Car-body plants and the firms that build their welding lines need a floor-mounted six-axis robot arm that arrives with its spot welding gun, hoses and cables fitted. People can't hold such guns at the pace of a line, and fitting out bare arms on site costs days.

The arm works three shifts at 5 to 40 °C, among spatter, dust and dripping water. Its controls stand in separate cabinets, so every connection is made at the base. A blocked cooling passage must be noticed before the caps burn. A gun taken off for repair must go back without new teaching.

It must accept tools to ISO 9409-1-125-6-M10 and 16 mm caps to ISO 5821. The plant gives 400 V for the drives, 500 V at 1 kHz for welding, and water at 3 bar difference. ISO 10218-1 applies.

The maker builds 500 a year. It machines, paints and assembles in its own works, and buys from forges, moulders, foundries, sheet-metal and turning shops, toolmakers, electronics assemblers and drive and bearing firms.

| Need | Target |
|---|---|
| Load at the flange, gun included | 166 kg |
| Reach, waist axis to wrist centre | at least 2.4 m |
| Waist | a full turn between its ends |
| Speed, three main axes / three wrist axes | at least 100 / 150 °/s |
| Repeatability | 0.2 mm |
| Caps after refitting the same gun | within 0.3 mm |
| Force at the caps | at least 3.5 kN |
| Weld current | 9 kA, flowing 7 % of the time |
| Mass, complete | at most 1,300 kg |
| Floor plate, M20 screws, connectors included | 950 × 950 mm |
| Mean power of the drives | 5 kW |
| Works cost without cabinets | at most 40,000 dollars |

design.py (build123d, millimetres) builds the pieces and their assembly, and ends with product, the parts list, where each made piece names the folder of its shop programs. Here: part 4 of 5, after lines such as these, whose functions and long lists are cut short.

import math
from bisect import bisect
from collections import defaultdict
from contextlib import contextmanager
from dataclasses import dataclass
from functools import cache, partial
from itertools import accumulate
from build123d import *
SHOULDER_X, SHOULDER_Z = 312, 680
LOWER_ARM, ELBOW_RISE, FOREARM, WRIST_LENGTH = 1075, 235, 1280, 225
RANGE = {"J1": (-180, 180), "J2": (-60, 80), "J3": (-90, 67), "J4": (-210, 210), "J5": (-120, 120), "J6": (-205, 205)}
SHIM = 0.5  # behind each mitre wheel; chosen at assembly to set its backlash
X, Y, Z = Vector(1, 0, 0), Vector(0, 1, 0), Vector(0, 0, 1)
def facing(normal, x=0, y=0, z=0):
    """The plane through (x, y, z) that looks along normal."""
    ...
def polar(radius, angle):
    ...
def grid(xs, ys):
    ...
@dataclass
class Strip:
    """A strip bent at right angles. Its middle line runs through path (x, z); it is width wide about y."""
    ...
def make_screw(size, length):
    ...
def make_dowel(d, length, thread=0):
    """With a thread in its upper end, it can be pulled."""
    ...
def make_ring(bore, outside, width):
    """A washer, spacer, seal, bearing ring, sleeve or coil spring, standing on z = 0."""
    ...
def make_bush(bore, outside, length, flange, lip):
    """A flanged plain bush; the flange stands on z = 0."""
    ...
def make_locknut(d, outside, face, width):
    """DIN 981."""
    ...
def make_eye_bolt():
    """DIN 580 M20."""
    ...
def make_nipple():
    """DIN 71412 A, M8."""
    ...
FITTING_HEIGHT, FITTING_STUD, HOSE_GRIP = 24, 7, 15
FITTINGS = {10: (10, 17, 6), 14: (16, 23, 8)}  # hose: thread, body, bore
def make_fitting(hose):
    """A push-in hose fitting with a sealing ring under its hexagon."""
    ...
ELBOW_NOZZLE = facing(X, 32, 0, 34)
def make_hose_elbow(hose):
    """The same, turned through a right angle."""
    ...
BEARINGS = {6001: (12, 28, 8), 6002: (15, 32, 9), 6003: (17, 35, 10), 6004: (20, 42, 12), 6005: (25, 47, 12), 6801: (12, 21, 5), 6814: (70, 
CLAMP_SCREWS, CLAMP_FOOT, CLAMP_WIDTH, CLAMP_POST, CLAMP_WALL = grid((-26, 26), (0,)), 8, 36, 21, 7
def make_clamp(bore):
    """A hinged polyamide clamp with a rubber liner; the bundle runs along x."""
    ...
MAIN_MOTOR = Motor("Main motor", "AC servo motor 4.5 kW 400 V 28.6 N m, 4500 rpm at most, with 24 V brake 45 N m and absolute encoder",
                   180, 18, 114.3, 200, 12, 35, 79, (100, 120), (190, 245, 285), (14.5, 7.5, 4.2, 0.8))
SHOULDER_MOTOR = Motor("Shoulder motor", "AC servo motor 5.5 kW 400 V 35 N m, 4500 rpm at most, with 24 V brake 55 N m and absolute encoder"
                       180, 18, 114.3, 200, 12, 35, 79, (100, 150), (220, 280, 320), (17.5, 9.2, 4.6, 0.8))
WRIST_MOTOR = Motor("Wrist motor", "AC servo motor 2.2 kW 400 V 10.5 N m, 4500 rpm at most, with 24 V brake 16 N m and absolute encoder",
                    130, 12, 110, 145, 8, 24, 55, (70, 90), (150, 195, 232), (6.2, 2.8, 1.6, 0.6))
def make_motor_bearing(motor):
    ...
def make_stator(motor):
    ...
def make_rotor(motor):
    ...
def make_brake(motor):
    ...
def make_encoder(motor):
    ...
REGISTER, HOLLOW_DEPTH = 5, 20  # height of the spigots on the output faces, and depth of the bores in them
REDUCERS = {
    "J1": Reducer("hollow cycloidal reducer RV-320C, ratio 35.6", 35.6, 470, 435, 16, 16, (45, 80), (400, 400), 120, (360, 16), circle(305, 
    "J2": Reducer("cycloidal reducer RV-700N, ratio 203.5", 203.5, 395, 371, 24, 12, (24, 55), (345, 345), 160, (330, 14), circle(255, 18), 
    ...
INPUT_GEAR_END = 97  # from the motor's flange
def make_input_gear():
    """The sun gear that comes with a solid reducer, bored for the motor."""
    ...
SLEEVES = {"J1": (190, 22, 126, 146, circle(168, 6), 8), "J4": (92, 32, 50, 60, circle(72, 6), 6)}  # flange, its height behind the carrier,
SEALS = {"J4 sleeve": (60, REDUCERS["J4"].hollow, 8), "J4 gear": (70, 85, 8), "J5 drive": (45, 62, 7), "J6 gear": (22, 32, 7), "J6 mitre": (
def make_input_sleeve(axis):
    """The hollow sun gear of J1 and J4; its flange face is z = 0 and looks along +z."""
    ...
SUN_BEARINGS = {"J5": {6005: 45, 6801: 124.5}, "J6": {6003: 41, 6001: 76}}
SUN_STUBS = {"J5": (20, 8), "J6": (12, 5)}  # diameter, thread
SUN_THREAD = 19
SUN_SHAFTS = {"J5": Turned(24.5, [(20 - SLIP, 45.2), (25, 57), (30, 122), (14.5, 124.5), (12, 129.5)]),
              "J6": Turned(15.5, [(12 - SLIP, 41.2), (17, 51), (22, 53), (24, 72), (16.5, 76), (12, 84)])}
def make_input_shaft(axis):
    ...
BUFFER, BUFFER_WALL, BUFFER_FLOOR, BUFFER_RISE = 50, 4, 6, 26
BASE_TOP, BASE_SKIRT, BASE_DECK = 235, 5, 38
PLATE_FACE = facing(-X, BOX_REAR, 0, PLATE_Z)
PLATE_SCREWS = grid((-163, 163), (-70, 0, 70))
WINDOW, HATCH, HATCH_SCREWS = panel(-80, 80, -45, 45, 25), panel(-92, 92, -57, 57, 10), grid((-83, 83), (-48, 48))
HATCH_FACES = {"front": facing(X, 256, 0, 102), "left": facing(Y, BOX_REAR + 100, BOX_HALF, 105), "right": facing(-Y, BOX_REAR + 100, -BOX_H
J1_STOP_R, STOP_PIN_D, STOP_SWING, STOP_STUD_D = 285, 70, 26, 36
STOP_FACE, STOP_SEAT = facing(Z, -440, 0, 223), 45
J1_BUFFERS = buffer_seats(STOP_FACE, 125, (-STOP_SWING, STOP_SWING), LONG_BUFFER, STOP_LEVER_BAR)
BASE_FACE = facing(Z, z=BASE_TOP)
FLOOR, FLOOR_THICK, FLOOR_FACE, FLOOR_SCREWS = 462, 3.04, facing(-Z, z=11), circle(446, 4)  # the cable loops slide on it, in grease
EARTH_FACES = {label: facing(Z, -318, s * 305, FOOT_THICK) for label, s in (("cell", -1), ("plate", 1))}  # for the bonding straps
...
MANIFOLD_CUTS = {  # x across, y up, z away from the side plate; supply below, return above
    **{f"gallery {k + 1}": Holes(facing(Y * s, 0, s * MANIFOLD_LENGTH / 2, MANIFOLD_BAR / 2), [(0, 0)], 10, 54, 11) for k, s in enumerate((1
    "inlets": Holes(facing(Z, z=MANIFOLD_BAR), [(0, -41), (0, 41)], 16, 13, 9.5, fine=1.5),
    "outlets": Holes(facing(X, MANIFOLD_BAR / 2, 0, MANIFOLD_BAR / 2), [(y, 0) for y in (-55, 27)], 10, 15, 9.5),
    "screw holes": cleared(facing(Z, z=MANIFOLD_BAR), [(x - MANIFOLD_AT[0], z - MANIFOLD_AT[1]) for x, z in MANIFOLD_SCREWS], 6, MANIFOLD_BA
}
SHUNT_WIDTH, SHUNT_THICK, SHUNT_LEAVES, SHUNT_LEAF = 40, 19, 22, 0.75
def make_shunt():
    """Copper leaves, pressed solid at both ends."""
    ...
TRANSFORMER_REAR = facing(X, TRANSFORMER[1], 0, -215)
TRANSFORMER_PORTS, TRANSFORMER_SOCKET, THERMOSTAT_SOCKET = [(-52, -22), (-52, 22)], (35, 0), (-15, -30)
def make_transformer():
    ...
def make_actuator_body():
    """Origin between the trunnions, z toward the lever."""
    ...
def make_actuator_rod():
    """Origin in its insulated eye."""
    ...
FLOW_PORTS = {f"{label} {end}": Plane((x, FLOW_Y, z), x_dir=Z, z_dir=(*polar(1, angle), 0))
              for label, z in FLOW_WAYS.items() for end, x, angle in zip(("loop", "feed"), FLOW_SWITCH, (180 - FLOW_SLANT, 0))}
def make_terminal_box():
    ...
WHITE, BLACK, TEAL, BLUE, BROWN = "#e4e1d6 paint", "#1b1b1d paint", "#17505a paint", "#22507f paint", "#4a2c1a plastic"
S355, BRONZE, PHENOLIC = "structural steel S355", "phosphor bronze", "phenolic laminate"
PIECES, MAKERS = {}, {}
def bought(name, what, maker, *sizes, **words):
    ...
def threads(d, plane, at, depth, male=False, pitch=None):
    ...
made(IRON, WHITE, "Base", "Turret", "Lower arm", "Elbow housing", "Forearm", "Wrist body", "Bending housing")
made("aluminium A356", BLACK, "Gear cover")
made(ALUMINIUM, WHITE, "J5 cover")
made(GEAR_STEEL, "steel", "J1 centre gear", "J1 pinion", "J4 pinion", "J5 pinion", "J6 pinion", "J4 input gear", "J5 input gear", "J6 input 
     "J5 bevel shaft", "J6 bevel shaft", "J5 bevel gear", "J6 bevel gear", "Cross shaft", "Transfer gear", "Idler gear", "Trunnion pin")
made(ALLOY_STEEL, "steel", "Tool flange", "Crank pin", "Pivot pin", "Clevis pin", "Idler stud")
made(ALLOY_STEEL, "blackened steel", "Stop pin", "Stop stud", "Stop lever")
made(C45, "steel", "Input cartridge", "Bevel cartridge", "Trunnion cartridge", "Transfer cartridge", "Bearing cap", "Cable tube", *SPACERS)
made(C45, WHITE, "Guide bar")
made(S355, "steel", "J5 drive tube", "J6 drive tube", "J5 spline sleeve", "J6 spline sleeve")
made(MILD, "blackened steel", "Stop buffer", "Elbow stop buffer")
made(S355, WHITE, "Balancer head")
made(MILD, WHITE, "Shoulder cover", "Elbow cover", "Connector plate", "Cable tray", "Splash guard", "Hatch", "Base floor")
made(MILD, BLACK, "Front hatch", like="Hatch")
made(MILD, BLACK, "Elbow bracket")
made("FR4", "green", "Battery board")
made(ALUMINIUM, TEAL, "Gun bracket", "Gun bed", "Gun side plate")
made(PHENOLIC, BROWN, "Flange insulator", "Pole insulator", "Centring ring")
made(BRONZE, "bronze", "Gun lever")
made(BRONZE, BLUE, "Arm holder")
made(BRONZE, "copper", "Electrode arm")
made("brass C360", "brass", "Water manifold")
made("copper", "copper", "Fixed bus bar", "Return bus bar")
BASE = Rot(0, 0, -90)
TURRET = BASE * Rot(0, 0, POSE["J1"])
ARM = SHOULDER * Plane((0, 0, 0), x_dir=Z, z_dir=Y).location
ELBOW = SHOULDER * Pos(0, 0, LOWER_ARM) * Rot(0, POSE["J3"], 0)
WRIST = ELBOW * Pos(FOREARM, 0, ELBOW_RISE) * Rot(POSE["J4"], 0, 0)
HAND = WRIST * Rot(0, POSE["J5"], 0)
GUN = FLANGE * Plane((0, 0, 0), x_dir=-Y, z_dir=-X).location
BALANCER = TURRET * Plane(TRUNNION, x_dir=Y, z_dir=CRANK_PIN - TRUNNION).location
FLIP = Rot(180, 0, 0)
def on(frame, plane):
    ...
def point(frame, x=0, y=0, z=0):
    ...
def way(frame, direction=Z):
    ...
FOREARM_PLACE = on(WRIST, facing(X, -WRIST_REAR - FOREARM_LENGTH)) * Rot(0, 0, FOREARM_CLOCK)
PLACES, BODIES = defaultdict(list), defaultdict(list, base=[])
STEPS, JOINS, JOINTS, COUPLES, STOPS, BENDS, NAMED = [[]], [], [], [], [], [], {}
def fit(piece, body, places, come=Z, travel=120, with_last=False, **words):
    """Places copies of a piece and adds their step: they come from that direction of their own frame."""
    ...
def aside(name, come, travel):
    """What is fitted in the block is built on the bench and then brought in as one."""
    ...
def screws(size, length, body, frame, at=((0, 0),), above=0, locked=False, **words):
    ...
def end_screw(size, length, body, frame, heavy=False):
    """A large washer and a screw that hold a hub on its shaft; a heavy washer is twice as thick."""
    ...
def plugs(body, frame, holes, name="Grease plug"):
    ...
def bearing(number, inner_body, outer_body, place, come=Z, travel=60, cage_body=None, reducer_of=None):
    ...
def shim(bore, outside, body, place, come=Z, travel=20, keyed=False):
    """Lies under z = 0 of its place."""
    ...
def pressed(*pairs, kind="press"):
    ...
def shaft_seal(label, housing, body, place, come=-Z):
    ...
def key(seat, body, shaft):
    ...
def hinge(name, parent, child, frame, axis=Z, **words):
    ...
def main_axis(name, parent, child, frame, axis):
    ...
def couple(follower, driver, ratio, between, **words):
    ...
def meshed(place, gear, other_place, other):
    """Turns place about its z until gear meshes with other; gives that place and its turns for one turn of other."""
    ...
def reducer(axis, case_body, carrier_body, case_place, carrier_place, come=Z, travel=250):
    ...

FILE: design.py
def input_sleeve(axis, body, place):
    unit, (*_, holes, screw) = REDUCERS[axis], SLEEVES[axis]
    return fit(bought(f"{axis} reducer input sleeve", unit.name, make_input_sleeve, axis, material="steel", finish="steel", threads=threads(screw, Plane.XY, holes, 18)), body, place, with_last=True)


def sun_shaft(axis, place, wheel, carriers):
    """Completes the reducer with its input shaft, and gives that its mitre wheel; returns shaft, wheel and the far bearing's outer ring."""
    (stub, screw), body = SUN_STUBS[axis], f"{axis} input"
    piece = bought(f"{axis} reducer input shaft", REDUCERS[axis].name, make_input_shaft, axis, material="steel", finish="steel",
                   threads=threads(screw, facing(-Z, z=SUN_SHAFTS[axis].start), [(0, 0)], SUN_THREAD))
    shaft = fit(piece, body, place, with_last=True)
    rings = [bearing(number, body, carrier, place * Pos(0, 0, z), reducer_of=axis) for (number, z), carrier in zip(SUN_BEARINGS[axis].items(), carriers)]
    shim(stub, wheel.outside[-1][0], body, place * Pos(0, 0, wheel.end + SHIM), -Z, 40, keyed=True)
    gear = fit(f"{axis} bevel gear", body, place, -Z, 40)
    end_screw(screw, 20, body, place * Pos(0, 0, wheel.start) * FLIP)
    return shaft, gear, rings[1][1]


def motor(axis, kind, body, place, rotor_place, hub, hub_end, screw_length):
    """Gives the motor its pinion on the bench and screws it on; returns the pinion."""
    label, rotor = kind.label, f"{axis} rotor"
    shares = [f"{rotor} with {before}" for before in PASSES.get(axis, ())]
    parts = {part: bought(f"{label} {part}", kind.name, maker, kind, material="steel", finish="steel" if part == "rotor" else BLACK, grams=1000 * kg)
             for part, maker, kg in zip(("stator", "rotor", "brake", "encoder"), (make_stator, make_rotor, make_brake, make_encoder), kind.kg)}
    PIECES[parts["rotor"]]["threads"] = threads(kind.screw, facing(Z, z=kind.reach), [(0, 0)], 30)
    with aside(f"{axis} motor", way(place, -Z), 200):
        NAMED[axis, "stator"] = fit(parts["stator"], body, place)
        NAMED[axis, "rotor"] = fit(parts["rotor"], rotor, rotor_place, with_last=True)
        for z, carrier in zip(kind.bearings, [*shares, body, body]):
            fit(bought(f"{label} bearing", kind.name, make_motor_bearing, kind, material="steel", finish="steel"), carrier, place * Pos(0, 0, z), with_last=True)
        fit(parts["brake"], body, place, with_last=True)
        NAMED[axis, "encoder"] = fit(parts["encoder"], body, place, with_last=True)
        if axis == "J4":
            with aside(hub, way(place), 60):
                name = fit(hub, rotor, rotor_place)
                inner, _ = bearing(6908, rotor, body, place * Pos(0, 0, PINION_BEARING_Z), -Z, 100)
                pressed((inner, name))
        else:
            name = fit(hub, rotor, rotor_place)
        end_screw(kind.screw, screw_length, rotor, rotor_place * Pos(0, 0, hub_end))
    screws(kind.screw, 25 if kind is WRIST_MOTOR else 35, body, place * FLIP, kind.holes, kind.thick)
    for parent, child in zip([body, *shares], [*shares, rotor]):
        hinge(child, parent, child, place * Pos(0, 0, kind.bearings[0]))
    NAMED[axis, "place"], NAMED[axis, "kind"] = place, kind
    return name


def direct_motor(axis, kind, body, place, carrier):
    unit = REDUCERS[axis]
    gear = motor(axis, kind, body, place, place, bought(f"{axis} reducer input gear", unit.name, make_input_gear, material="steel", finish="steel"), INPUT_GEAR_END, 45)
    couple(f"{axis} rotor", axis, unit.ratio, (gear, carrier), unit=True)

def buffers(piece, body, frame, seats):
    names = []
    for seat in seats:
        names.append(fit(piece, body, on(frame, seat), travel=10))
        screws(8, 20, body, on(frame, seat), above=BUFFER_FLOOR, locked=True)
    return names


CLAMPS = {"dress pack": {"base": 35, "turret": 64, "arm low": 64, "elbow": 64, "head": 48, "forearm": 48, "wrist": 35, "gun": 35, "hoses": 25},
          "arm harness": {"base": 28, "turret": 43, "arm low": 43, "arm high": 43, "elbow": 43}, "shoulder harness": {"base": 22, "turret": 22}}  # their bores


def clamp(label, name, body, place, screw_length=20, locked=False):
    bore = CLAMPS[name][label]
    piece = bought(f"Cable clamp {bore}", f"hinged cable clamp {bore} with rubber liner", make_clamp, bore, material="PA6-GF30", finish="#201c26 plastic")
    NAMED[label, name] = {"by": fit(piece, body, place, travel=15), "at": point(place, z=CLAMP_POST + bore / 2), "along": way(place, X)}
    screws(6, screw_length, body, place, CLAMP_SCREWS, CLAMP_FOOT, locked)


def fitting(label, body, place, d=10, angled=False):
    kind, maker, mouth = ("elbow", make_hose_elbow, on(place, ELBOW_NOZZLE)) if angled else ("fitting", make_fitting, place * Pos(0, 0, FITTING_HEIGHT))
    thread = FITTINGS[d][0]
    piece = bought(f"Hose {kind} {d}", f"push-in {kind} M{thread}x1.5 for {d} mm hose, with sealing ring", maker, d, material="brass", finish="brass",
                   threads=threads(thread, Plane.XY, [(0, 0)], FITTING_STUD, True, 1.5))
    NAMED[label] = {"on": fit(piece, body, place, travel=12), "by": "fitting", "at": point(mouth), "out": way(mouth)}
    NAMED[label, "mouth"] = point(mouth, z=-3)


def build_waist():
    unit = REDUCERS["J1"]
    carrier_place, case_place = on(BASE, BASE_FACE) * FLIP, on(TURRET, BASE_FACE) * FLIP
    wheel = TURRET * Pos(0, 0, J1_WHEEL_Z)
    base, pivot = fit("Base", "base", BASE), on(BASE, STOP_FACE)
    pads = buffers("Stop buffer", "base", BASE, J1_BUFFERS)
    lever = fit("Stop lever", "stop lever", pivot * Pos(0, 0, 0.2), travel=60)
    pressed((fit("Stop stud", "base", pivot, travel=100), base))
    hinge("stop lever", "base", "stop lever", pivot, range=[-STOP_SWING, STOP_SWING])
    STOPS.extend({"joint": "stop lever", "at": s * STOP_SWING, "between": [lever, pad]} for s, pad in zip((-1, 1), pads))
    with aside("waist", [0, 0, 1], 100):
        turret = fit("Turret", "turret", TURRET)
        pressed((fit("Stop pin", "turret", on(TURRET, STOP_PIN_FACE), travel=85), turret))
        pressed((fit("Cable tube", "turret", TURRET * Pos(0, 0, TURRET_CROWN), -Z, 130), turret))
        with aside("J1 reducer", [0, 0, -1], 200):
            _, carrier = reducer("J1", "turret", "base", case_place, carrier_place)
            sleeve = input_sleeve("J1", "J1 input", wheel)
            fit("J1 centre gear", "J1 input", wheel)
            screws(8, 40, "J1 input", wheel, SLEEVES["J1"][4], J1_WHEEL.end, locked=True)
            seal = bought("Cable tube seal", "radial shaft seal 120 x 140 x 12", make_ring, 120, 140, 12, material="rubber NBR", finish="black rubber")
            pressed((fit(seal, "base", carrier_place * Pos(0, 0, -10)), carrier))
        screws(16, 60, "turret", case_place, unit.holes, -unit.flange[0])
    screws(16, 60, "base", carrier_place, unit.output, BASE_DECK - 2)
    plugs("turret", TURRET, TURRET_CUTS["J1 grease holes"])
    plugs("turret", TURRET, TURRET_CUTS["J2 grease holes"])
    for name, plane in TURRET_CLAMPS.items():
        clamp("turret", name, "turret", on(TURRET, plane))
    fit(bought("Eye bolt", "eye bolt DIN 580 M20", make_eye_bolt, material="steel", finish="zinc steel", threads=threads(20, Plane.XY, [(0, 0)], 30, male=True)),
        "turret", [on(TURRET, plane) * Rot(0, 0, angle) for plane, angle in zip(EYE_BOLT_FACES, (120, 30, 0))], travel=35)
    main_axis("J1", "base", "turret", on(TURRET, BASE_FACE), Z)
    hinge("J1 input", "turret", "J1 input", wheel)
    couple("J1 input", "J1", -unit.ratio, (sleeve, carrier), unit=True)


def build_balancer():
    rod_end = BALANCER * Pos(0, 0, BALANCER_LENGTH)
    with aside("balancer", way(BALANCER, -Z), 500):
        head = fit("Balancer head", "balancer", BALANCER)
        cup = bought("Trunnion needle bearing", "sealed drawn-cup needle bearing HK 2524 2RS, 25 x 32 x 24", make_ring, *NEEDLE_CUP, material="steel", finish="steel")
        washer = bought("Thrust washer", "PTFE-faced thrust washer 25 x 40 x 3", make_ring, PIN_JOURNAL + 0.2, 40, THRUST_WASHER, material="bronze", finish="bronze")
        for plane in TRUNNION_FACES:
            pressed((fit(cup, "balancer", on(BALANCER, plane.offset(-NEEDLE_CUP[2])), travel=30), head))
            fit(washer, "balancer", on(BALANCER, plane), travel=10)
        unit = "nitrogen tension gas spring 15 to 20 kN, stroke 340"
        fit(bought("Balancer cylinder", unit, make_gas_cylinder, material="steel", finish=WHITE, grams=15300, threads=threads(8, Plane.XY, CYLINDER_SCREWS, 17)),
            "balancer", BALANCER * Pos(0, 0, BALANCER_HEAD.start), -Z, 330)
        fit(bought("Balancer rod", unit, make_gas_rod, material="steel", finish="chrome", grams=5400, threads=threads(ROD_THREAD, Plane.XY, [(0, 0)], ROD_TAPPED, pitch=ROD_PITCH)),
            "balancer rod", rod_end * Pos(0, 0, -ROD_END_REACH), with_last=True)
        screws(8, 70, "balancer", BALANCER, CYLINDER_SCREWS, BALANCER_HEAD.end)
        unit = f"rod end SA 30 ET-2RS, M{ROD_THREAD}x{ROD_PITCH}, sealed, with PTFE fabric liner"
        shank = threads(ROD_THREAD, facing(Z, z=10 - ROD_END_REACH), [(0, 0)], ROD_END_LENGTH - ROD_END_REACH + 10, True, ROD_PITCH)
        fit(bought("Rod end, thread lock", unit, make_rod_end, material="steel", finish="zinc steel", threads=shank), "balancer rod", rod_end, travel=50)
        ring = fit(bought("Rod end ring", unit, make_rod_end_ring, material="steel", finish="steel"), "lower arm", on(rod_end, facing(X)), with_last=True)
    for piece, body, place in [("Trunnion pin", "turret", on(TURRET, plane)) for plane in EAR_FACES] + [("Crank pin", "lower arm", on(ARM, CRANK_PLANE))]:
        fit(piece, body, place, travel=90)
        screws(8, 25, body, place, PIN_SCREWS, TRUNNION_PIN.end)
    nipple = bought("Grease nipple", "grease nipple DIN 71412 A M8", make_nipple, material="steel", finish="zinc steel", threads=threads(8, Plane.XY, [(0, 0)], 5.5, male=True))
    for plane in EAR_FACES:
        fit(nipple, "turret", on(TURRET, plane.offset(TRUNNION_PIN.end)), travel=10)
    pressed((ring, "Crank pin-1"))
    end_screw(12, 35, "lower arm", on(ARM, CRANK_PLANE.offset(-CRANK_SHOULDER - ROD_END_WIDTH)) * FLIP, heavy=True)
    STEPS[-1][-2:] = [{"put": step["put"], "path": [way(ARM, Z * -37), way(TURRET, X * 500 - Z * 90)]} for step in STEPS[-1][-2:]]
    hinge("balancer swing", "turret", "balancer", BALANCER, X)
    longest = math.hypot(SHOULDER_X - TRUNNION_X - polar(CRANK, RANGE["J2"][1])[0], SHOULDER_Z - TRUNNION_Z + polar(CRANK, RANGE["J2"][1])[1])
    JOINTS.append({"name": "balancer stroke", "type": "slide", "on": "balancer", "moves": "balancer rod", "at": point(BALANCER), "axis": way(BALANCER),
                   "range": [BALANCER_SHORTEST - BALANCER_LENGTH - 1, longest - BALANCER_LENGTH + 1]})


def build_shoulder():
    unit = REDUCERS["J2"]
    case_place, carrier_place = on(TURRET, J2_FACE.offset(unit.flange[1])), ARM * Pos(0, 0, J2_ARM_Z)
    _, carrier = reducer("J2", "turret", "lower arm", case_place, carrier_place, travel=110)
    screws(12, 50, "turret", case_place, unit.holes, -unit.flange[0])
    buffers("Stop buffer", "turret", TURRET, J2_BUFFERS)
    fit("Lower arm", "lower arm", ARM, travel=60)
    screws(16, 50, "lower arm", carrier_place, unit.output, HUB_FLOOR)
    main_axis("J2", "turret", "lower arm", carrier_place, Z)
    build_balancer()
    direct_motor("J2", SHOULDER_MOTOR, "turret", on(TURRET, J2_MOTOR_FACE) * FLIP * Rot(0, 0, 180), carrier)
    place = on(TURRET, J1_MOTOR_FACE) * FLIP * Rot(0, 0, 90)
    rotor_place, ratio = meshed(place, J1_PINION_TEETH, TURRET * Pos(0, 0, TURRET_PAD), J1_WHEEL_TEETH)
    couple("J1 rotor", "J1 input", ratio, (motor("J1", MAIN_MOTOR, "turret", place, rotor_place, "J1 pinion", J1_PINION_TEETH.end, 30), "J1 centre gear-1"))


# The wrist's drives pass through the axes before them: J4 also turns the rotors of J5 and J6, and J5 also turns the shaft and rotor of J6.
PASSES = {"J5": ("J4",), "J6": ("J4", "J5")}
GEAR_AXIS = on(ELBOW, facing(X, HEAD_REAR, 0, ELBOW_RISE))


def build_elbow():
    j3, j4 = REDUCERS["J3"], REDUCERS["J4"]
    j3_case, j3_carrier = on(ELBOW, J3_FACE.offset(j3.flange[1])), ARM * Pos(LOWER_ARM, 0, J3_ARM_Z)
    j4_case = on(ELBOW, J4_FACE.offset(j4.flange[1]))
    main_axis("J3", "lower arm", "elbow", j3_carrier, Z)
    main_axis("J4", "elbow", "forearm", j4_case, Z)
    hinge("J4 input", "elbow", "J4 input", GEAR_AXIS * Pos(0, 0, J4_WHEEL.end))
    hinge("J5 shaft", "forearm", "J5 shaft", WRIST * Pos(-J5_BEARINGS[0] - 6, 0, 0), X)
    hinge("J6 shaft with J5", "forearm", "J6 shaft cage", WRIST * Pos(-J6_BEARINGS[0] - 3, 0, 0), X)
    hinge("J6 shaft", "J6 shaft cage", "J6 shaft", WRIST * Pos(-J6_BEARINGS[0] - 3, 0, 0), X)
    with aside("elbow", way(ELBOW, -Y), 200):
        housing = fit("Elbow housing", "elbow", ELBOW)
        plugs("elbow", ELBOW, ELBOW_CUTS["J3 grease holes"])
        plugs("elbow", ELBOW, ELBOW_CUTS["J4 grease holes"])
        _, carrier = reducer("J3", "elbow", "lower arm", j3_case, j3_carrier)
        screws(10, 45, "elbow", j3_case, j3.holes, -j3.flange[0])
        direct_motor("J3", MAIN_MOTOR, "elbow", on(ELBOW, J3_MOTOR_FACE) * FLIP * Rot(0, 0, 180), carrier)
        buffers("Elbow stop buffer", "elbow", ELBOW, J3_BUFFERS)
        j6_gear = fit("J6 input gear", "J6 shaft", GEAR_AXIS, travel=260)
        inner, _ = bearing(6004, "J6 shaft", "elbow", GEAR_AXIS * Pos(0, 0, REAR_BEARING_Z), -Z)
        end_screw(6, 16, "J6 shaft", GEAR_AXIS * Pos(0, 0, REAR_BEARING_Z) * FLIP)
        pressed((inner, j6_gear), (fit("Bearing cap", "elbow", GEAR_AXIS, -Z, 30), housing))
        with aside("input cartridge", way(GEAR_AXIS), 200):
            cartridge = fit("Input cartridge", "elbow", GEAR_AXIS)
            first, _ = bearing(6908, "J5 shaft", "elbow", GEAR_AXIS * Pos(0, 0, INPUT_BEARINGS[0]), -Z)
            shaft_seal("J5 drive", cartridge, "elbow", GEAR_AXIS * Pos(0, 0, INPUT_CARTRIDGE.start))
            with aside("J5 gear", way(GEAR_AXIS, -Z), 130):
                j5_gear = fit("J5 input gear", "J5 shaft", GEAR_AXIS)
                shaft_seal("J6 gear", j5_gear, "J5 shaft", GEAR_AXIS * Pos(0, 0, J6_SEAL_Z))
                needles = bought("Gear needle bearing", "drawn-cup needle bearing HK 2516, 25 x 32 x 16", make_ring, *GEAR_NEEDLES, material="steel", finish="steel")
                pressed((fit(needles, "J5 shaft", GEAR_AXIS * Pos(0, 0, J5_WHEEL.start), -Z, 30), j5_gear))
            fit("J5 shaft spacer", "J5 shaft", GEAR_AXIS * Pos(0, 0, INPUT_BEARINGS[0] - J5_BEARINGS[0]))
            second, _ = bearing(6908, "J5 shaft", "elbow", GEAR_AXIS * Pos(0, 0, INPUT_BEARINGS[1]), travel=80)
            pressed((first, j5_gear), (second, j5_gear))
            locknut("KM8", J5_WHEEL, "J5 shaft", GEAR_AXIS * Pos(0, 0, INPUT_NUT_Z))
        screws(6, 20, "elbow", on(GEAR_AXIS, INPUT_CARTRIDGE_HOLES.plane), INPUT_SCREWS, locked=True)
        with aside("J4 reducer", way(GEAR_AXIS), 200):
            _, carrier = reducer("J4", "elbow", "forearm", j4_case, FOREARM_PLACE)
            sleeve = input_sleeve("J4", "J4 input", GEAR_AXIS * Pos(0, 0, J4_WHEEL.end) * FLIP)
            shaft_seal("J4 sleeve", carrier, "forearm", FOREARM_PLACE * Pos(0, 0, -HOLLOW_DEPTH), Z)
            j4_gear = fit("J4 input gear", "J4 input", GEAR_AXIS, -Z)
            screws(6, 20, "J4 input", on(GEAR_AXIS, facing(-Z, z=J4_WHEEL_FLOOR)), SLEEVES["J4"][4], locked=True)
            shaft_seal("J4 gear", j4_gear, "J4 input", GEAR_AXIS * Pos(0, 0, J4_SEAL_Z))
            _, outer = bearing(6814, "elbow", "J4 input", GEAR_AXIS * Pos(0, 0, J4_BEARING_Z), -Z)
            pressed((outer, j4_gear))
        screws(8, 35, "elbow", j4_case, j4.holes, -j4.flange[0])
        couple("J4 input", "J4", j4.ratio, (sleeve, carrier), unit=True)
        for axis, turned_by in (("J6", 180), ("J5", 0), ("J4", 180)):
            place = GEAR_AXIS * Pos(*MOTOR_SPOTS[axis]) * Rot(0, 0, turned_by)
            rotor_place, ratio = meshed(place, PINION_TEETH[axis], GEAR_AXIS, WHEELS[axis])
            gears = motor(axis, WRIST_MOTOR, "elbow", place, rotor_place, f"{axis} pinion", WRIST_MOTOR.reach + 1, 25), f"{axis} input gear-1"
            couple(f"{axis} rotor", "J4 input" if axis == "J4" else f"{axis} shaft", ratio, gears)
            for before, driver in zip(PASSES.get(axis, ()), ("J4", "J6 shaft with J5")):
                couple(f"{axis} rotor with {before}", driver, ratio, gears)
        clamp("head", "dress pack", "elbow", on(ELBOW, ELBOW_CLAMP))
    screws(16, 50, "lower arm", j3_carrier, j3.output, HUB_FLOOR)
    for axis, piece in (("J2", "Shoulder cover"), ("J3", "Elbow cover")):
        place = ARM * Pos(HUBS[axis][0], 0, HUBS[axis][2])
        fit(piece, "lower arm", place, travel=10)
        screws(6, 12, "lower arm", place, cover_screws(axis), COVER_THICK, locked=True)
    for name, planes in ARM_CLAMPS.items():
        for label, plane in zip(("arm low", "arm high"), planes):
            clamp(label, name, "lower arm", on(ARM, plane))
    bracket = on(ELBOW, BRACKET_FACE)
    fit("Elbow bracket", "elbow", bracket)
    screws(8, 16, "elbow", bracket, BRACKET_SCREWS, Strip.thickness, locked=True)
    for name, x in BRACKET_CLAMPS.items():
        clamp("elbow", name, "elbow", bracket * Pos(x, 0, BRACKET_REACH) * Rot(0, 0, -90), 16)


LOCKNUTS = {"KM3": (28, 21, 5), "KM8": (58, 46, 9)}  # outside, face, width


def locknut(name, shape, body, place):
    (d, pitch), (outside, face, width) = shape.thread[:2], LOCKNUTS[name]
    fit(bought(f"Locknut {name}, thread lock", f"slotted locknut {name} DIN 981", make_locknut, d, outside, face, width, material="steel", threads=threads(d, facing(-Z), [(0, 0)], width, pitch=pitch)), body, place)


def mitre_shaft(name, shape, spacer, number, seats, body, housing_body, place):
    """A mitre shaft takes its shim, front bearing and spacer on the bench, goes into its housing, and gets its rear bearing."""
    travel = shape.end - shape.start
    with aside(f"{name.lower()} {len(PLACES[name]) + 1}", way(place, -Z), travel):
        shaft = fit(name, body, place)
        shim(BEARINGS[number][0], shape.outside[3][0], body, place * Pos(0, 0, seats[0]), travel=travel)
        front, _ = bearing(number, body, housing_body, place * Pos(0, 0, seats[0]), Z, travel)
        fit(spacer, body, place, travel=travel)
    rear, _ = bearing(number, body, housing_body, place * Pos(0, 0, seats[1]), Z, travel)
    pressed((front, shaft), (rear, shaft))
    return shaft


def sealed_shaft(axis, shape, number, seats, seal, housing, housing_body, place, cages=(None, None)):
    """The housing takes its front bearing and seal; the bevel shaft comes through both with its shim, and gets spacer and rear bearing. Returns it and the outer rings."""
    body, travel = f"{axis} shaft", shape.end - shape.start
    front = bearing(number, body, housing_body, place * Pos(0, 0, seats[0]), -Z, 30, cages[0])
    shaft_seal(seal, housing, housing_body, place * Pos(0, 0, seats[0] - SEALS[seal][2] - 1))
    with aside(f"{axis} bevel shaft", way(place, -Z), travel):
        shaft = fit(f"{axis} bevel shaft", body, place)
        shim(BEARINGS[number][0], shape.outside[3][0], body, place * Pos(0, 0, seats[0]), travel=travel)
    fit(f"{axis} shaft spacer", body, place, travel=travel)
    rear = bearing(number, body, housing_body, place * Pos(0, 0, seats[1]), Z, travel, cages[1])
    pressed((front[0], shaft), (rear[0], shaft))
    return shaft, (front[1], rear[1])


def cross_shaft(cartridge, body, shaft_body, frame, place, screw_length):
    """A side cartridge with its mitre shaft, brought in along the frame's z."""
    with aside(cartridge.lower(), way(frame), 100):
        sleeve = fit(cartridge, body, frame)
        shaft = mitre_shaft("Cross shaft", CROSS_SHAFT, "Cross shaft spacer", 6002, SIDE_BEARINGS, shaft_body, body, place)
        fit(bought("Spacer ring", "ground spacer ring 15 x 20 x 3", make_ring, 15.05, 20, GEAR_WASHER, material="steel"), shaft_body, place * Pos(0, 0, GEAR_HUB_Z - GEAR_WASHER), travel=30)
        pressed((key(CROSS_KEYSEAT, shaft_body, place), shaft))
    screws(5, screw_length, body, frame, SIDE_SCREWS, GEAR_FACE - 8)
    return sleeve, shaft

def build_wrist():
    j5, j6 = REDUCERS["J5"], REDUCERS["J6"]
    fit("Forearm", "forearm", FOREARM_PLACE, travel=60)
    screws(10, 60, "forearm", FOREARM_PLACE, REDUCERS["J4"].output, FOREARM_FLANGE)
    band = bought("Wear band", "hook-and-loop rubber wear band 90 wide", make_ring, 164, 180, 90, material="rubber", finish="black rubber")
    pressed((fit(band, "forearm", FOREARM_PLACE * Pos(0, 0, 75), in_place="wound"), "Forearm-1"), kind="tie")  # wrapped round and shut by hook and loop
    for axis in ("J6", "J5"):
        rear = GEAR_AXIS * Pos(0, 0, TUBE_START[axis] + TUBE_PLAY)
        with aside(f"{axis} drive shaft", way(GEAR_AXIS), 1000):
            tube = fit(f"{axis} drive tube", f"{axis} shaft", rear * Pos(0, 0, STUB_LENGTH))
            for end in (rear, rear * Pos(0, 0, TUBE_LENGTH[axis] + 2 * STUB_LENGTH) * FLIP):
                pressed((fit(f"{axis} spline sleeve", f"{axis} shaft", end, -Z, 20), tube), kind="weld")
    apex, rear = GEAR_AXIS * Pos(0, 0, FOREARM - HEAD_REAR) * FLIP, on(WRIST, facing(-X))
    j5_case, j5_carrier = on(HAND, facing(Y, y=J5_OUTPUT_Y)), on(WRIST, facing(Y, y=J5_OUTPUT_Y))
    j6_case, j6_carrier = on(HAND, facing(X, J6_OUTPUT_X)), GUN * FLIP * Pos(0, 0, -FLANGE_THICK)
    trunnion, transfer, gear_side = on(WRIST, facing(Y)), on(HAND, facing(Y, TRANSFER_X)), on(HAND, facing(Y))
    j5_wheel, j5_ratio = meshed(on(WRIST, facing(-Y)), J5_MITRE, apex, J5_MITRE)
    cross, cross_ratio = meshed(trunnion, J6_MITRE, apex, J6_MITRE)
    idler, idler_ratio = meshed(gear_side * Pos(*IDLER_AT), IDLER_TEETH, cross, TRANSFER_TEETH)
    second, second_ratio = meshed(transfer, TRANSFER_TEETH, idler, IDLER_TEETH)
    j6_wheel, j6_ratio = meshed(on(HAND, facing(X, TRANSFER_X)), J6_MITRE, second, J6_MITRE)
    with aside("wrist", way(WRIST, X), 120):
        wrist_body = fit("Wrist body", "forearm", WRIST)
        dowel = bought("Flange dowel", "ISO2338 10x24", make_dowel, *WRIST_DOWEL)
        pressed((fit(dowel, "forearm", on(FOREARM_PLACE, FOREARM_FRONT) * Pos(WRIST_PCD / 2, 0, -WRIST_DOWEL[1] / 2), -Z, 30), wrist_body))
        with aside("bevel cartridge", way(rear), 160):
            cartridge = fit("Bevel cartridge", "forearm", rear)
            j5_shaft, _ = sealed_shaft("J5", J5_BEVEL_SHAFT, 6908, J5_BEARINGS, "J5 drive", cartridge, "forearm", apex)
            locknut("KM8", J5_BEVEL_SHAFT, "J5 shaft", apex * Pos(0, 0, J5_BEARINGS[1] + BEARINGS[6908][2]))
            j6_shaft, rings = sealed_shaft("J6", J6_BEVEL_SHAFT, 6903, J6_BEARINGS, "J6 mitre", j5_shaft, "J5 shaft", apex, ("J6 shaft cage", "J6 shaft"))
            pressed(*[(ring, j5_shaft) for ring in rings])
            locknut("KM3", J6_BEVEL_SHAFT, "J6 shaft", apex * Pos(0, 0, J6_BEARINGS[1] + BEARINGS[6903][2]))
        screws(6, 20, "forearm", rear, CARTRIDGE_SCREWS, BEVEL_CARTRIDGE.end)
        housing = fit("Bending housing", "wrist", HAND, X, 220)
        with aside("J5 reducer", way(j5_case, -Z), 100):
            reducer("J5", "wrist", "forearm", j5_case, j5_carrier)
            j5_input, j5_gear, tail = sun_shaft("J5", j5_wheel, J5_BEVEL_WHEEL[0], ("forearm", "wrist"))
        screws(10, 80, "forearm", j5_carrier * FLIP, j5.output, j5.length - j5.sunk)
        cover = j5_case * FLIP * Pos(0, 0, j5.flange[1])
        fit("J5 cover", "wrist", cover, travel=50)
        screws(8, 40, "wrist", cover, j5.holes, J5_COVER.outside[0][1])
        for hole in J5_COVER_CUTS[1:]:
            plugs("wrist", cover, hole)
        sleeve, first_shaft = cross_shaft("Trunnion cartridge", "forearm", "cross shaft", trunnion, cross, 40)
        seal = bought("J5 shaft seal", "radial shaft seal 70 x 85 x 8", make_ring, *J5_SEAL, material="rubber NBR", finish="black rubber")
        pressed((fit(seal, "wrist", trunnion * Pos(0, 0, GEAR_FACE - SUPPORT_DEPTH - J5_SEAL[2] - 1), travel=40), housing))
        inner, outer = bearing(6814, "forearm", "wrist", trunnion * Pos(0, 0, GEAR_FACE - SUPPORT_DEPTH))
        pressed((inner, sleeve), (outer, housing))
        _, second_shaft = cross_shaft("Transfer cartridge", "wrist", "transfer shaft", transfer, second, 25)
        stud = fit("Idler stud", "wrist", idler, travel=30)
        idler_gear = fit("Idler gear", "idler", idler, travel=30)
        inner, outer = bearing(6001, "wrist", "idler", idler * Pos(0, 0, IDLER_BEARING_Z))
        pressed((inner, stud), (outer, idler_gear))
        end_screw(5, 30, "wrist", idler * Pos(0, 0, IDLER_BEARING_Z + BEARINGS[6001][2]))
        gears = []
        for body, place in (("cross shaft", cross), ("transfer shaft", second)):
            gears.append(fit("Transfer gear", body, place, travel=30))
            end_screw(6, 16, body, place * Pos(0, 0, TRANSFER_TEETH.end))
        cover = on(HAND, GEAR_PLANE)
        fit("Gear cover", "wrist", cover, travel=40)
        screws(5, 16, "wrist", cover, GEAR_COVER_SCREWS, GEAR_COVER_FLANGE)
        for name in GREASE_PORTS:
            for body, frame, cuts in (("wrist", cover, GEAR_COVER_CUTS), ("wrist", HAND, BENDING_CUTS), ("forearm", WRIST, WRIST_CUTS)):
                plugs(body, frame, cuts[f"grease {name}"])
        # The threads of guide bar and clamp open into the gear room, so all three are set with thread lock, which seals them
        bar = fit("Guide bar", "wrist", on(cover, GUIDE_FACE) * FLIP, -Z, 20)
        PIECES["Guide bar"]["threads"], PIECES["Gear cover"]["threads"] = threads(10, facing(-Z), [(0, 0)], GUIDE_BAR.end, male=True), threads(10, GUIDE_FACE, [(0, 0)], GUIDE_BAR.end)
        knob = bought("Ball knob", f"press-on ball knob DIN 319 L {KNOB} with tolerance ring", make_knob, material="PA6", finish="black plastic")
        pressed((fit(knob, "wrist", on(cover, GUIDE_FACE.offset(-GUIDE_BAR.outside[0][1])), travel=20), bar))
        clamp("wrist", "dress pack", "wrist", on(cover, WRIST_CLAMP), locked=True)
        with aside("J6 reducer", way(j6_case), 80):
            _, j6_output = reducer("J6", "wrist", "gun", j6_case, j6_carrier)
            j6_input, j6_gear, _ = sun_shaft("J6", j6_wheel, J6_BEVEL_WHEEL[0], ("gun", "gun"))
        screws(6, 30, "wrist", j6_case, j6.holes, -j6.flange[0])
        fit("Tool flange", "gun", j6_carrier, travel=30)
        screws(8, 25, "gun", j6_carrier, j6.output, FLANGE_THICK - 10)
    flange = on(FOREARM_PLACE, FOREARM_FRONT) * FLIP
    for spot in WRIST_SCREWS:
        screws(10, 35, "forearm", flange, [spot], FRONT_FLANGE, locked=True, path=[way(flange, Z * 37), way(flange, Vector(spot))])
    clamp("forearm", "dress pack", "forearm", on(FOREARM_PLACE, FOREARM_CLAMP))
    main_axis("J5", "forearm", "wrist", WRIST, Y)
    main_axis("J6", "wrist", "gun", j6_case, Z)
    for name, parent, place in (("J5 input", "forearm", j5_wheel), ("cross shaft", "wrist", cross), ("idler", "wrist", idler), ("transfer shaft", "wrist", second), ("J6 input", "wrist", j6_wheel)):
        hinge(name, parent, name, place * Pos(0, 0, 60))
    couple("J5 input", "J5", j5.ratio, (j5_input, tail), unit=True)
    couple("J5 shaft", "J5 input", -1 / j5_ratio, (j5_shaft, j5_gear))
    couple("J6 input", "J6", j6.ratio, (j6_input, j6_output), unit=True)
    couple("transfer shaft", "J6 input", 1 / j6_ratio, (second_shaft, j6_gear))
    couple("idler", "transfer shaft", 1 / second_ratio, (idler_gear, gears[1]))
    couple("cross shaft", "idler", 1 / idler_ratio, (gears[0], idler_gear))
    couple("J6 shaft", "cross shaft", -1 / cross_ratio, (j6_shaft, first_shaft))
    couple("J6 shaft with J5", "J5", -1 / cross_ratio, (j6_shaft, first_shaft))


NEAR_SIDE = on(GUN, facing(-Y, y=-GUN_SIDE))
ROD_WAY = Vector(LEVER_PIN[0] - ACTUATOR_AT[0], 0, LEVER_PIN[1] - ACTUATOR_AT[1])
ACTUATOR = on(GUN, Plane((ACTUATOR_AT[0], 0, ACTUATOR_AT[1]), x_dir=Y.cross(ROD_WAY), z_dir=ROD_WAY))


def electrode(label, body, holder, mouth, ports_turned, shank_turned):
    socket = on(GUN, Plane(mouth.origin, x_dir=mouth.z_dir.cross(Y), z_dir=-mouth.z_dir))
    place, shank_place = socket * Rot(0, 0, ports_turned), socket * Rot(0, 0, shank_turned) * Pos(0, 0, ARM_NOSE)
    with aside(label, way(socket, -Z), 60):
        arm = fit("Electrode arm", body, place)
        shank = fit(bought("Electrode shank", "bent electrode shank 20, CuCrZr, taper ISO 1089 B 20, for caps ISO 5821 16", make_electrode_shank, material="CuCrZr", finish="copper", grams=175),
                    body, shank_place, -Z, 50)
        screws(8, 10, body, on(place, LOCK_SCREW_TIP), above=10, locked=True)
        tube = fit(bought("Cooling tube", "PTFE water tube 4.76 x 0.4 with ferrule", make_cooling_tube, material="PTFE", finish="white plastic", flexible=True), body, shank_place, in_place="threaded")
        plugs(body, place, ELECTRODE_ARM_CUTS[2], "Water plug")
        cap = fit(bought("Electrode cap", "electrode cap ISO 5821 16 x 20, CuCrZr", make_electrode_cap, material="copper", finish="copper"), body, on(shank_place, CAP_SEAT), travel=15)
        for name, port in zip(("in", "out"), ELECTRODE_ARM_CUTS[1].places()):
            fitting(f"{label} {name}", body, place * port)
    pressed((shank, arm), (tube, arm), (cap, shank))
    pressed((arm, holder), kind="clamp")
    holes = socket_cuts(mouth)["clamp holes"]
    screws(8, 40, body, on(GUN, holes.plane), holes.at)


def insulated_screws(length, grip, frame, at):
    places = [frame * Pos(x, y) for x, y in at]
    fit(bought(f"Insulating sleeve {grip}", f"flanged glass-epoxy insulating sleeve for M10, {grip} long", make_bush, 10.3, SLEEVE_HOLE - 0.3, grip, WASHER[1], SLEEVE_LIP, material=PHENOLIC, finish=BROWN),
        "gun", places, travel=grip + 3)
    fit(bought("Washer M10", "ISO7089 M10", make_ring, *WASHER), "gun", [place * Pos(0, 0, SLEEVE_LIP) for place in places], travel=10)
    screws(10, length, "gun", frame, at, SLEEVE_LIP + WASHER[2])


def side_screws(s, at):
    screws(10, 35, "gun", on(GUN, facing(Y * s, y=s * GUN_SIDE)), [(x, -s * z) for x, z in at])


def build_gun_frame():
    bush = bought("Actuator bush", "flanged polymer bush 20 x 24 x 15", make_bush, 20, 24, 15, 34, 2, material="acetal (POM)", finish="dark grey plastic")
    far = fit("Gun side plate", "gun", on(GUN, facing(-Y, y=GUN_SIDE)))
    pressed((fit(bush, "gun", on(GUN, facing(-Y, ACTUATOR_AT[0], GUN_WIDTH / 2, ACTUATOR_AT[1])), travel=20), far))
    taps = [t for s in (1, -1) for t in threads(10, facing(Y * s, y=s * GUN_WIDTH / 2), [(x, -s * z) for x, z in TRANSFORMER_SCREWS], 22)]
    taps += [t for y, z in zip(POST_YS, (FIXED_TOP, RETURN_TOP)) for t in threads(10, facing(-Z, z=z), grid(POST_XS, (-y,)), 20)] + threads(10, TRANSFORMER_REAR, TRANSFORMER_PORTS, 12)
    fit(bought("Weld transformer", "MFDC welding transformer 75 kVA 500 V 1000 Hz, water cooled, with diodes and thermostat", make_transformer,
               material="aluminium", finish="#3a3430 paint", grams=21000, threads=taps), "gun", GUN, -Y, 60)
    side_screws(1, TRANSFORMER_SCREWS)
    bed = fit("Gun bed", "gun", GUN, -Y, 170)
    side_screws(1, grid(BED_XS, (BED_MIDDLE,)))
    actuator = "servo gun actuator 12 kN, roller screw, 1.5 kW motor with brake and absolute encoder"
    fit(bought("Gun actuator body", actuator, make_actuator_body, material="aluminium", finish="#24282c paint", grams=8500), "actuator", ACTUATOR, -Y, 180)
    fit(bought("Gun actuator rod", actuator, make_actuator_rod, material="steel", finish="chrome", grams=1000), "actuator rod", ACTUATOR * Pos(0, 0, ROD_WAY.length), with_last=True)
    with aside("near side", way(GUN, -Y), 40):
        near = fit("Gun side plate", "gun", on(GUN, facing(-Y, y=-GUN_WIDTH / 2)))
        pressed((fit(bush, "gun", on(GUN, facing(Y, ACTUATOR_AT[0], -GUN_WIDTH / 2, ACTUATOR_AT[1])), travel=20), near))
    side_screws(-1, grid(BED_XS, (BED_MIDDLE,)) + TRANSFORMER_SCREWS)
    dowel = bought("Bed dowel", "ISO2338 8x28", make_dowel, 8, 28)
    for s in (1, -1):
        pressed(*[(name, bed) for name in fit(dowel, "gun", [on(GUN, facing(Y * s, x, s * (GUN_SIDE - 28), BED_MIDDLE)) for x in BED_DOWEL_XS], travel=35)])


def build_gun_arms():
    pivot, pin = NEAR_SIDE * Pos(*PIVOT), on(GUN, facing(-Y, LEVER_PIN[0], -LEVER_HALF, LEVER_PIN[1]))
    with aside("lever", way(GUN, -X), 150):
        lever = fit("Gun lever", "moving arm", GUN)
        bush = bought("Insulating bush", "flanged fibre-wound insulating bush 25 x 32 x 28", make_bush, 25, 32, 28, 46, 6, material=PHENOLIC, finish="#22507f plastic")
        pressed(*[(fit(bush, "moving arm", on(GUN, plane), travel=35), lever) for plane in HUB_FACES])
    fit("Pivot pin", "gun", pivot, travel=200)
    screws(6, 20, "gun", pivot, PIVOT_SCREWS, PIVOT_PIN.end)
    fit("Clevis pin", "moving arm", pin, travel=60)
    end_screw(6, 16, "moving arm", pin * Pos(0, 0, CLEVIS_PIN.start) * FLIP)
    fit("Pole insulator", "gun", GUN * Pos(0, 0, FIXED_TOP), -Z, 30)
    for piece, foot, y in (("Fixed bus bar", FIXED_TOP - BUS_THICK, POST_YS[0]), ("Return bus bar", SHUNT_TOP, POST_YS[1])):
        fit(piece, "gun", GUN * Pos(0, 0, foot), -Z, 30)
        screws(10, 30, "gun", GUN * FLIP, grid(POST_XS, (-y,)), -foot)
    holder = fit("Arm holder", "gun", GUN, -Z, 30)
    insulated_screws(55, 30, on(GUN, HOLDER_FACE.offset(-HOLDER_FLANGE)) * FLIP, HOLDER_SCREWS)
    electrode("fixed arm", "gun", holder, FIXED_SOCKET, 0, 180)
    electrode("moving arm", "moving arm", lever, MOVING_SOCKET, 48, 0)
    shunt = fit(bought("Shunt", "laminated copper shunt 660 mm2 with pressed ends", make_shunt, material="copper", finish="copper", flexible=True), "gun", GUN, -Z, 30)
    moving, _ = [screws(8, 30, body, GUN * FLIP, grid(xs, (-POST_YS[1],)), SHUNT_THICK - SHUNT_TOP) for body, xs in (("moving arm", SHUNT_XS[:2]), ("gun", SHUNT_XS[2:]))]
    BENDS.extend([shunt, copy] for copy in (lever, *moving))


def build_gun_fittings():
    fit(bought("Terminal box", "gun signal box 24 V with water flow switch", make_terminal_box, material="aluminium", finish="#9b9184 paint", grams=700,
               threads=[t for port in FLOW_PORTS.values() for t in threads(16, port, [(0, 0)], 9, pitch=1.5)]), "gun", NEAR_SIDE, travel=30)
    screws(6, 16, "gun", NEAR_SIDE, BOX_SCREWS, 4)
    for label, port in FLOW_PORTS.items():
        fitting(label, "gun", on(NEAR_SIDE, port), 14)
    manifold = NEAR_SIDE * Pos(*MANIFOLD_AT)
    with aside("manifold", way(manifold), 60):
        fit("Water manifold", "gun", manifold)
        for k in (1, 2):
            plugs("gun", manifold, MANIFOLD_CUTS[f"gallery {k}"], "Water plug")
        for label, port in zip(("supply", "return"), MANIFOLD_CUTS["inlets"].places()):
            fitting(label, "gun", manifold * port * Rot(0, 0, -115), 14, angled=True)
        for label, port in zip(("supply arms", "return transformer"), MANIFOLD_CUTS["outlets"].places()):
            fitting(label, "gun", manifold * port)
    screws(6, 45, "gun", NEAR_SIDE, MANIFOLD_SCREWS, MANIFOLD_BAR)
    for label, port in zip(("transformer in", "transformer out"), TRANSFORMER_PORTS):
        fitting(label, "gun", on(GUN, TRANSFORMER_REAR) * Pos(*port))
    clamp("gun", "dress pack", "gun", on(GUN, GUN_CLAMP))


def build_gun():
    fit("Centring ring", "gun", GUN, -Z, 30)
    pressed((fit(bought("Flange dowel", "ISO2338 10x24", make_dowel, 10, 24), "gun", GUN * Pos(*TOOL_DOWEL[0], -14), -Z, 30), "Tool flange-1"))
    fit("Flange insulator", "gun", on(GUN, BRACKET_TOP), -Z, 30)
    with aside("gun bracket", way(GUN, -Z), 30):
        bracket = fit("Gun bracket", "gun", GUN)
        bush = bought("Dowel bush", "glass-epoxy insulating bush 10 x 14 x 14", make_ring, *DOWEL_BUSH, material=PHENOLIC, finish=BROWN)
        pressed((fit(bush, "gun", on(GUN, BRACKET_TOP) * Pos(*TOOL_DOWEL[0], -DOWEL_BUSH[2]), travel=20), bracket))
    insulated_screws(40, 22, on(GUN, BRACKET_BOTTOM.offset(-BRACKET_COUNTERBORE)), TOOL_SCREWS)
    clamp("hoses", "dress pack", "gun", on(GUN, HOSE_CLAMP) * Rot(0, 0, 180), 16)
    with aside("gun", way(GUN, -Z), 60):
        build_gun_frame()
        build_gun_arms()
        build_gun_fittings()
    dowel = bought("Pull dowel", "parallel pin with M5 thread ISO 8735, 8 x 28", make_dowel, 8, 28, 5, material="steel", finish="steel")
    for s in (1, -1):
        pressed(*[(name, bracket) for name in fit(dowel, "gun", [on(GUN, facing(Y * s, x, s * (GUN_SIDE - 28), BRACKET_MIDDLE)) for x in BRACKET_DOWEL_XS], travel=35)])
        side_screws(s, grid(BRACKET_XS, (BRACKET_MIDDLE,)))
    hinge("gun", "gun", "moving arm", GUN * Pos(PIVOT[0], 0, PIVOT[1]), Y, range=list(GUN_RANGE))
    STOPS.append({"joint": "gun", "at": GUN_RANGE[0], "between": ["Electrode cap-2", "Electrode cap-1"]})
    hinge("actuator swing", "gun", "actuator", ACTUATOR, Y)
    JOINTS.append({"name": "actuator stroke", "type": "slide", "on": "actuator", "moves": "actuator rod", "at": point(ACTUATOR), "axis": way(ACTUATOR), "range": list(ACTUATOR_STROKE)})


def earth_screw(label, place, leaving=X):
    """A screw with a toothed washer, for one ring terminal."""
    thick = 1.4
    fit(bought("Earth washer", "toothed contact washer 8.4 x 18 x 1.4", make_ring, 8.4, 18, thick, material="steel", finish="zinc steel"), "base", place, travel=20)
    screw = fit(bought("Earth screw", "ISO4762 M8x12", make_screw, 8, 12, finish="zinc steel"), "base", place * Pos(0, 0, thick), travel=20)
    NAMED[label, "earth"] = {"on": screw, "by": "ring M8", "at": point(place, z=thick), "out": way(place, leaving), "row": way(place)}


def build_connector_plate():
    outside = on(BASE, PLATE_FACE.offset(PLATE_THICK))
    with aside("connector plate", way(outside), 300):
        fit("Cable tray", "base", BASE)
        for name, y in TRAY_CLAMPS.items():
            clamp("base", name, "base", BASE * Pos(TRAY_CLAMP_X, y, TRAY_TOP), 16)
        for label, spot in TRAY_EARTHS.items():
            earth_screw(label, BASE * Pos(*spot, TRAY_TOP), -X)
        board = BASE * Pos(*BOARD_AT, TRAY_TOP)
        fit(bought("Board spacer", "nylon spacer 3.2 x 6 x 8", make_ring, 3.2, 6, STANDOFF, material="PA6", finish="white plastic"), "base", [board * Pos(x, y) for x, y in BOARD_HOLES], travel=20)
        fit("Battery board", "base", board * Pos(0, 0, STANDOFF), travel=30)
        screws(3, 16, "base", board, BOARD_HOLES, STANDOFF + 1.6)
        battery = BASE * Pos(*BATTERY_AT, TRAY_TOP)
        fit(bought("Encoder battery", "primary lithium battery pack 3.6 V 5.2 Ah with PTC protection and lead", make_battery, material="ABS", finish="black plastic", grams=55), "base", battery, travel=30)
        screws(3, 8, "base", battery, BATTERY_SCREWS, 3)
        fit("Connector plate", "base", on(BASE, PLATE_FACE), travel=20)
        screws(6, 12, "base", outside, TRAY_SCREWS)
        earth_screw("strap", outside * Pos(*PLATE_EARTH))
        for label, (housing, contacts, (y, z)) in SOCKETS.items():
            what = f"{'flange receptacle' if housing == 'M23' else 'heavy-duty bulkhead housing'} {housing} with {contacts} crimp pins of {CONTACT_AMPS[contacts]} A"
            what += " and two leading earth contacts" if housing != "M23" else ", one of them the leading earth" * (contacts == 6)
            socket = bought(f"{label.capitalize()} socket", what, make_base_socket, housing, contacts, material="aluminium", finish="grey paint", grams=60 if housing == "M23" else 260)
            NAMED[label, "socket"] = fit(socket, "base", outside * Pos(y, -z), travel=20)
            size, holes = socket_screws(housing)
            screws(size, 8, "base", outside * Pos(y, -z), holes, SOCKET_FLANGE)
        union = bought("Water bulkhead", "push-in bulkhead union M22x1.5 for 14 mm hose", make_bulkhead, material="brass", finish="brass",
                       threads=threads(BULKHEAD, Plane.XY, [(0, 0)], FITTING_HEIGHT, True, 1.5))
        nut = bought("Bulkhead nut", "thin brass nut M22x1.5", make_bulkhead_nut, material="brass", finish="brass", threads=threads(BULKHEAD, facing(-Z), [(0, 0)], 6, pitch=1.5))
        for label, spot in zip(("water in", "water out"), BULKHEADS):
            NAMED[label] = {"on": fit(union, "base", outside * Pos(*spot), travel=30), "by": "fitting", "at": point(outside, *spot, -FITTING_HEIGHT), "out": way(outside, -Z)}
        inside = on(BASE, PLATE_FACE) * Pos(BULKHEAD_Y, 0) * FLIP
        fit("Splash guard", "base", inside, travel=30)
        fit(nut, "base", [inside * Pos(0, z, GUARD_THICK) for z in BULKHEAD_ZS], travel=30)
    NAMED["plate screws"] = screws(6, 12, "base", outside, PLATE_SCREWS)
    for label, plane in HATCH_FACES.items():  # on liquid gasket, once the harnesses are plugged and clamped through the windows
        fit("Front hatch" if label == "front" else "Hatch", "base", on(BASE, plane), travel=10)
        screws(6, 12, "base", on(BASE, plane), HATCH_SCREWS, HATCH_THICK)
    fit("Base floor", "base", on(BASE, FLOOR_FACE), travel=30)
    screws(5, 10, "base", on(BASE, FLOOR_FACE), FLOOR_SCREWS, FLOOR_THICK)
    for label, plane in EARTH_FACES.items():
        earth_screw(label, on(BASE, plane), -X)


# ================================================================ wiring
# Controller, weld inverter and stop circuit stand in cabinets of their own; their two contactors cut all drives and brakes. All cables end at the base's sockets.
#   400 V from the servo drives: J1 (12 A, 33 A peak) and J2 (13 A, 39 A peak) by the shoulder's power socket; J3 (12 A) and J4 to J6 (6 A, 17 A peak) by the arm's; gun actuator (4 A) by the gun's
#   24 V from the brake outputs, 1 A each: a pair in or beside each motor cable
#   5 V from the drives' encoder inputs, 0.1 A each, with a screened RS-485 pair: one cable for each encoder, by signal sockets of their own, whose shells take the screens
#   3.6 V from the battery board in the base: a pair to each of the arm's six encoders
#   24 V from the cell's I/O, 0.5 A: signal cable to the gun's terminal box, which takes the transformer's thermostat and the flow switch
#   500 V 1 kHz from the weld inverter, 57 A thermal (10 kA welds at 8 % duty, ratio 50): three single cores by the weld socket
#   cooling water, 4.6 l/min at 3 bar: two hoses from the bulkhead unions through the flow switch to the gun's manifold
#   earth: a core to each motor and to the transformer, on the leading earth contact of every plug, which is bonded to its housing. Leads go from the weld and shoulder
#   sockets to the cable tray; a strap bonds tray and connector plate to the base, which has one more screw for the cell's strap
MOTOR_CORES = (("U", "black"), ("V", "brown"), ("W", "grey"), ("PE", "green-yellow"), ("BRAKE+", "red"), ("BRAKE-", "blue"))
MOTOR_PINS = {"U": "1", "V": "2", "PE": "PE", "BRAKE+": "4", "BRAKE-": "5", "W": "6"}  # M23 power insert, 5 + PE
MOTOR_CABLES = {"Main motor": (2.5, 12), "Shoulder motor": (2.5, 13), "Wrist motor": (1, 6)}  # mm2, amps
ENCODER_CORES = (("5V", "brown"), ("0V", "blue"), ("SD+", "white"), ("SD-", "black"))
BATTERY_SOCKETS = {"shoulder": ("J2", ("J1", "J2")), "arm": ("J3", ("J3", "J4", "J5", "J6"))}  # on the board: reference, encoders


def harness(name, after=None):
    return {"name": name, **({"after": after} if after else {}), "ends": {}, "holds": {}, "runs": [], "wires": [], "cables": []}


def plug(copy, kind, place, leaving=None, **words):
    return {"on": copy, "by": kind, "at": point(place), "out": way(place), **({"exit": leaving} if leaving else {}), **words}


def base_socket(label):
    housing, contacts, (y, z) = SOCKETS[label]
    place = on(BASE, PLATE_FACE.offset(PLATE_THICK - SOCKET_BACK)) * Pos(y, -z) * FLIP
    return plug("Connector plate-1", f"M23 {contacts}" if housing == "M23" else "heavy-duty", place, drawn=NAMED[label, "socket"], fitted_in_place=True, amps=CONTACT_AMPS[contacts], keyed="number of pins")

def led(frame, *spots):
    return [point(frame, *spot) for spot in spots]


def branch(start, length, end, frame, *spots, cover=None):
    return {"via": [start, length, *led(frame, *spots), end], **({"cover": cover} if cover else {})}


def servo_cables(loom, axis, mm2, amps):
    def free_pins(socket):
        taken = sum(core[1].isdigit() for cable in loom["cables"] if cable["from"] == socket for core in cable["cores"])
        return map(str, range(taken + 1, taken + 6))

    pins, round_socket = free_pins("power"), loom["ends"]["power"]["by"] == "M23 6"
    earth = "PE" if sum(core[0] == "PE" for cable in loom["cables"] for core in cable["cores"]) < 2 else "PE2"  # a terminal takes two cores, in a twin ferrule
    power = [["PE", earth, "PE", colour, 0] if net == "PE" else [f"{axis}_{net}", MOTOR_PINS[net] if round_socket else next(pins), MOTOR_PINS[net], colour, current]
             for (net, colour), current in zip(MOTOR_CORES, (amps, amps, amps, 0, 1, 1))]
    signals = [[f"{axis}_{net}", pin, str(k + 1), colour, 0.1] for k, ((net, colour), pin) in enumerate(zip(ENCODER_CORES, free_pins("signals")))]
    # The large motors' brakes have a cable of their own: two thin cables bear more of J1's twist than one thick one
    kinds = {f"6x{mm2} screened robot cable": power} if mm2 <= 1 else {f"4x{mm2} screened robot cable": power[:4], "2x0.5 robot cable": power[4:]}
    loom["cables"] += [*[{"kind": kind, "from": "power", "to": f"{axis} power", "cores": cores} for kind, cores in kinds.items()],
                       {"kind": "4x0.25 screened robot cable", "from": "signals", "to": f"{axis} encoder", "cores": signals}]


def earth_lead(loom, end, label, mm2, length):
    loom["ends"]["earth"] = NAMED[label, "earth"]
    loom["runs"].append([end, length, "earth"])
    loom["wires"].append(["PE", f"{end}.PE2", "earth.1", f"{mm2} mm2 flex 600 V green-yellow", 0])


def motor_harness(label, frame, exits):
    """exits: for each motor, the ways in which the cables leave its two angled plugs."""
    loom, (reference, axes) = harness(f"{label.capitalize()} motors", NAMED["plate screws"][0]), BATTERY_SOCKETS[label]
    loom["ends"] = {"power": base_socket(f"{label} power"), "signals": base_socket(f"{label} signals"), "backup": {"board": "Battery board-1", "ref": reference}}
    for k, (axis, (power, encoder)) in enumerate(zip(axes, exits)):
        place, kind = NAMED[axis, "place"], NAMED[axis, "kind"]
        loom["ends"][f"{axis} power"] = plug(NAMED[axis, "stator"], "M23 6", place * Pos(kind.power_socket) * FLIP, way(frame, Vector(power).normalized()), keyed="length and label")
        loom["ends"][f"{axis} encoder"] = plug(NAMED[axis, "encoder"], "M12 8", place * Pos(kind.encoder_socket) * FLIP, way(frame, Vector(encoder).normalized()), keyed="length and label")
        servo_cables(loom, axis, *MOTOR_CABLES[kind.label])
        loom["wires"] += [[f"BAT_{axis}", f"backup.{2 * k + 1}", f"{axis} encoder.5", "AWG24 flex red", 0.001], ["GND", f"backup.{2 * k + 2}", f"{axis} encoder.6", "AWG24 flex black", 0.001]]
    return loom


def holds(name):
    return {label: NAMED[label, name] for label in CLAMPS[name]}


def waist_run(length, cover, loop, *above):
    """From the base's clamp in a loop round J1, given by radius, direction and height, and then up through the cable tube. The loop swings as the axis turns.
    Even as pure twist, 180 degrees each way are under what the motor cables (199 a metre) and the hoses (143) bear."""
    return {"via": ["base", length, *led(BASE, *[(*polar(r, angle), z) for r, angle, z in loop]), *led(TURRET, *above), "turret"], "cover": cover}


def shoulder_harness():
    loom = motor_harness("shoulder", TURRET, ((-X, (-1, -0.3, 0)), ((-1, 0, 0.1), (-1, 0, 0.3))))
    loom["holds"] = holds("shoulder harness")
    loom["runs"] = [
        {"via": ["power", 235, "base"], "cover": "ties"}, {"via": ["signals", 220, "base"], "cover": "ties"}, ["backup", 150, "base"],
        waist_run(1000, "braid", ((165, 150, 55), (130, 100, 35), (125, 50, 55), (100, 10, 115), (45, 340, 200)), (10, -20, 310), (0, -30, 430), (-60, -42, 490)),
        branch("turret", 350, "J1 power", TURRET, (-185, -90, 610), (-160, -210, 655), (-90, -262, 660), cover="braid"),
        branch("turret", 410, "J1 encoder", TURRET, (-180, -85, 615), (-150, -180, 710), (-70, -235, 760), cover="braid"),
        branch("turret", 640, "J2 power", TURRET, (-195, -95, 605), (-170, -240, 665), (-60, -330, 700), (90, -373, 708), cover="braid"),
        branch("turret", 740, "J2 encoder", TURRET, (-195, -95, 620), (-170, -240, 680), (-60, -330, 715), (90, -400, 712), (185, -470, 682), cover="braid")]
    earth_lead(loom, "power", "shoulder power", 4, 195)
    return loom
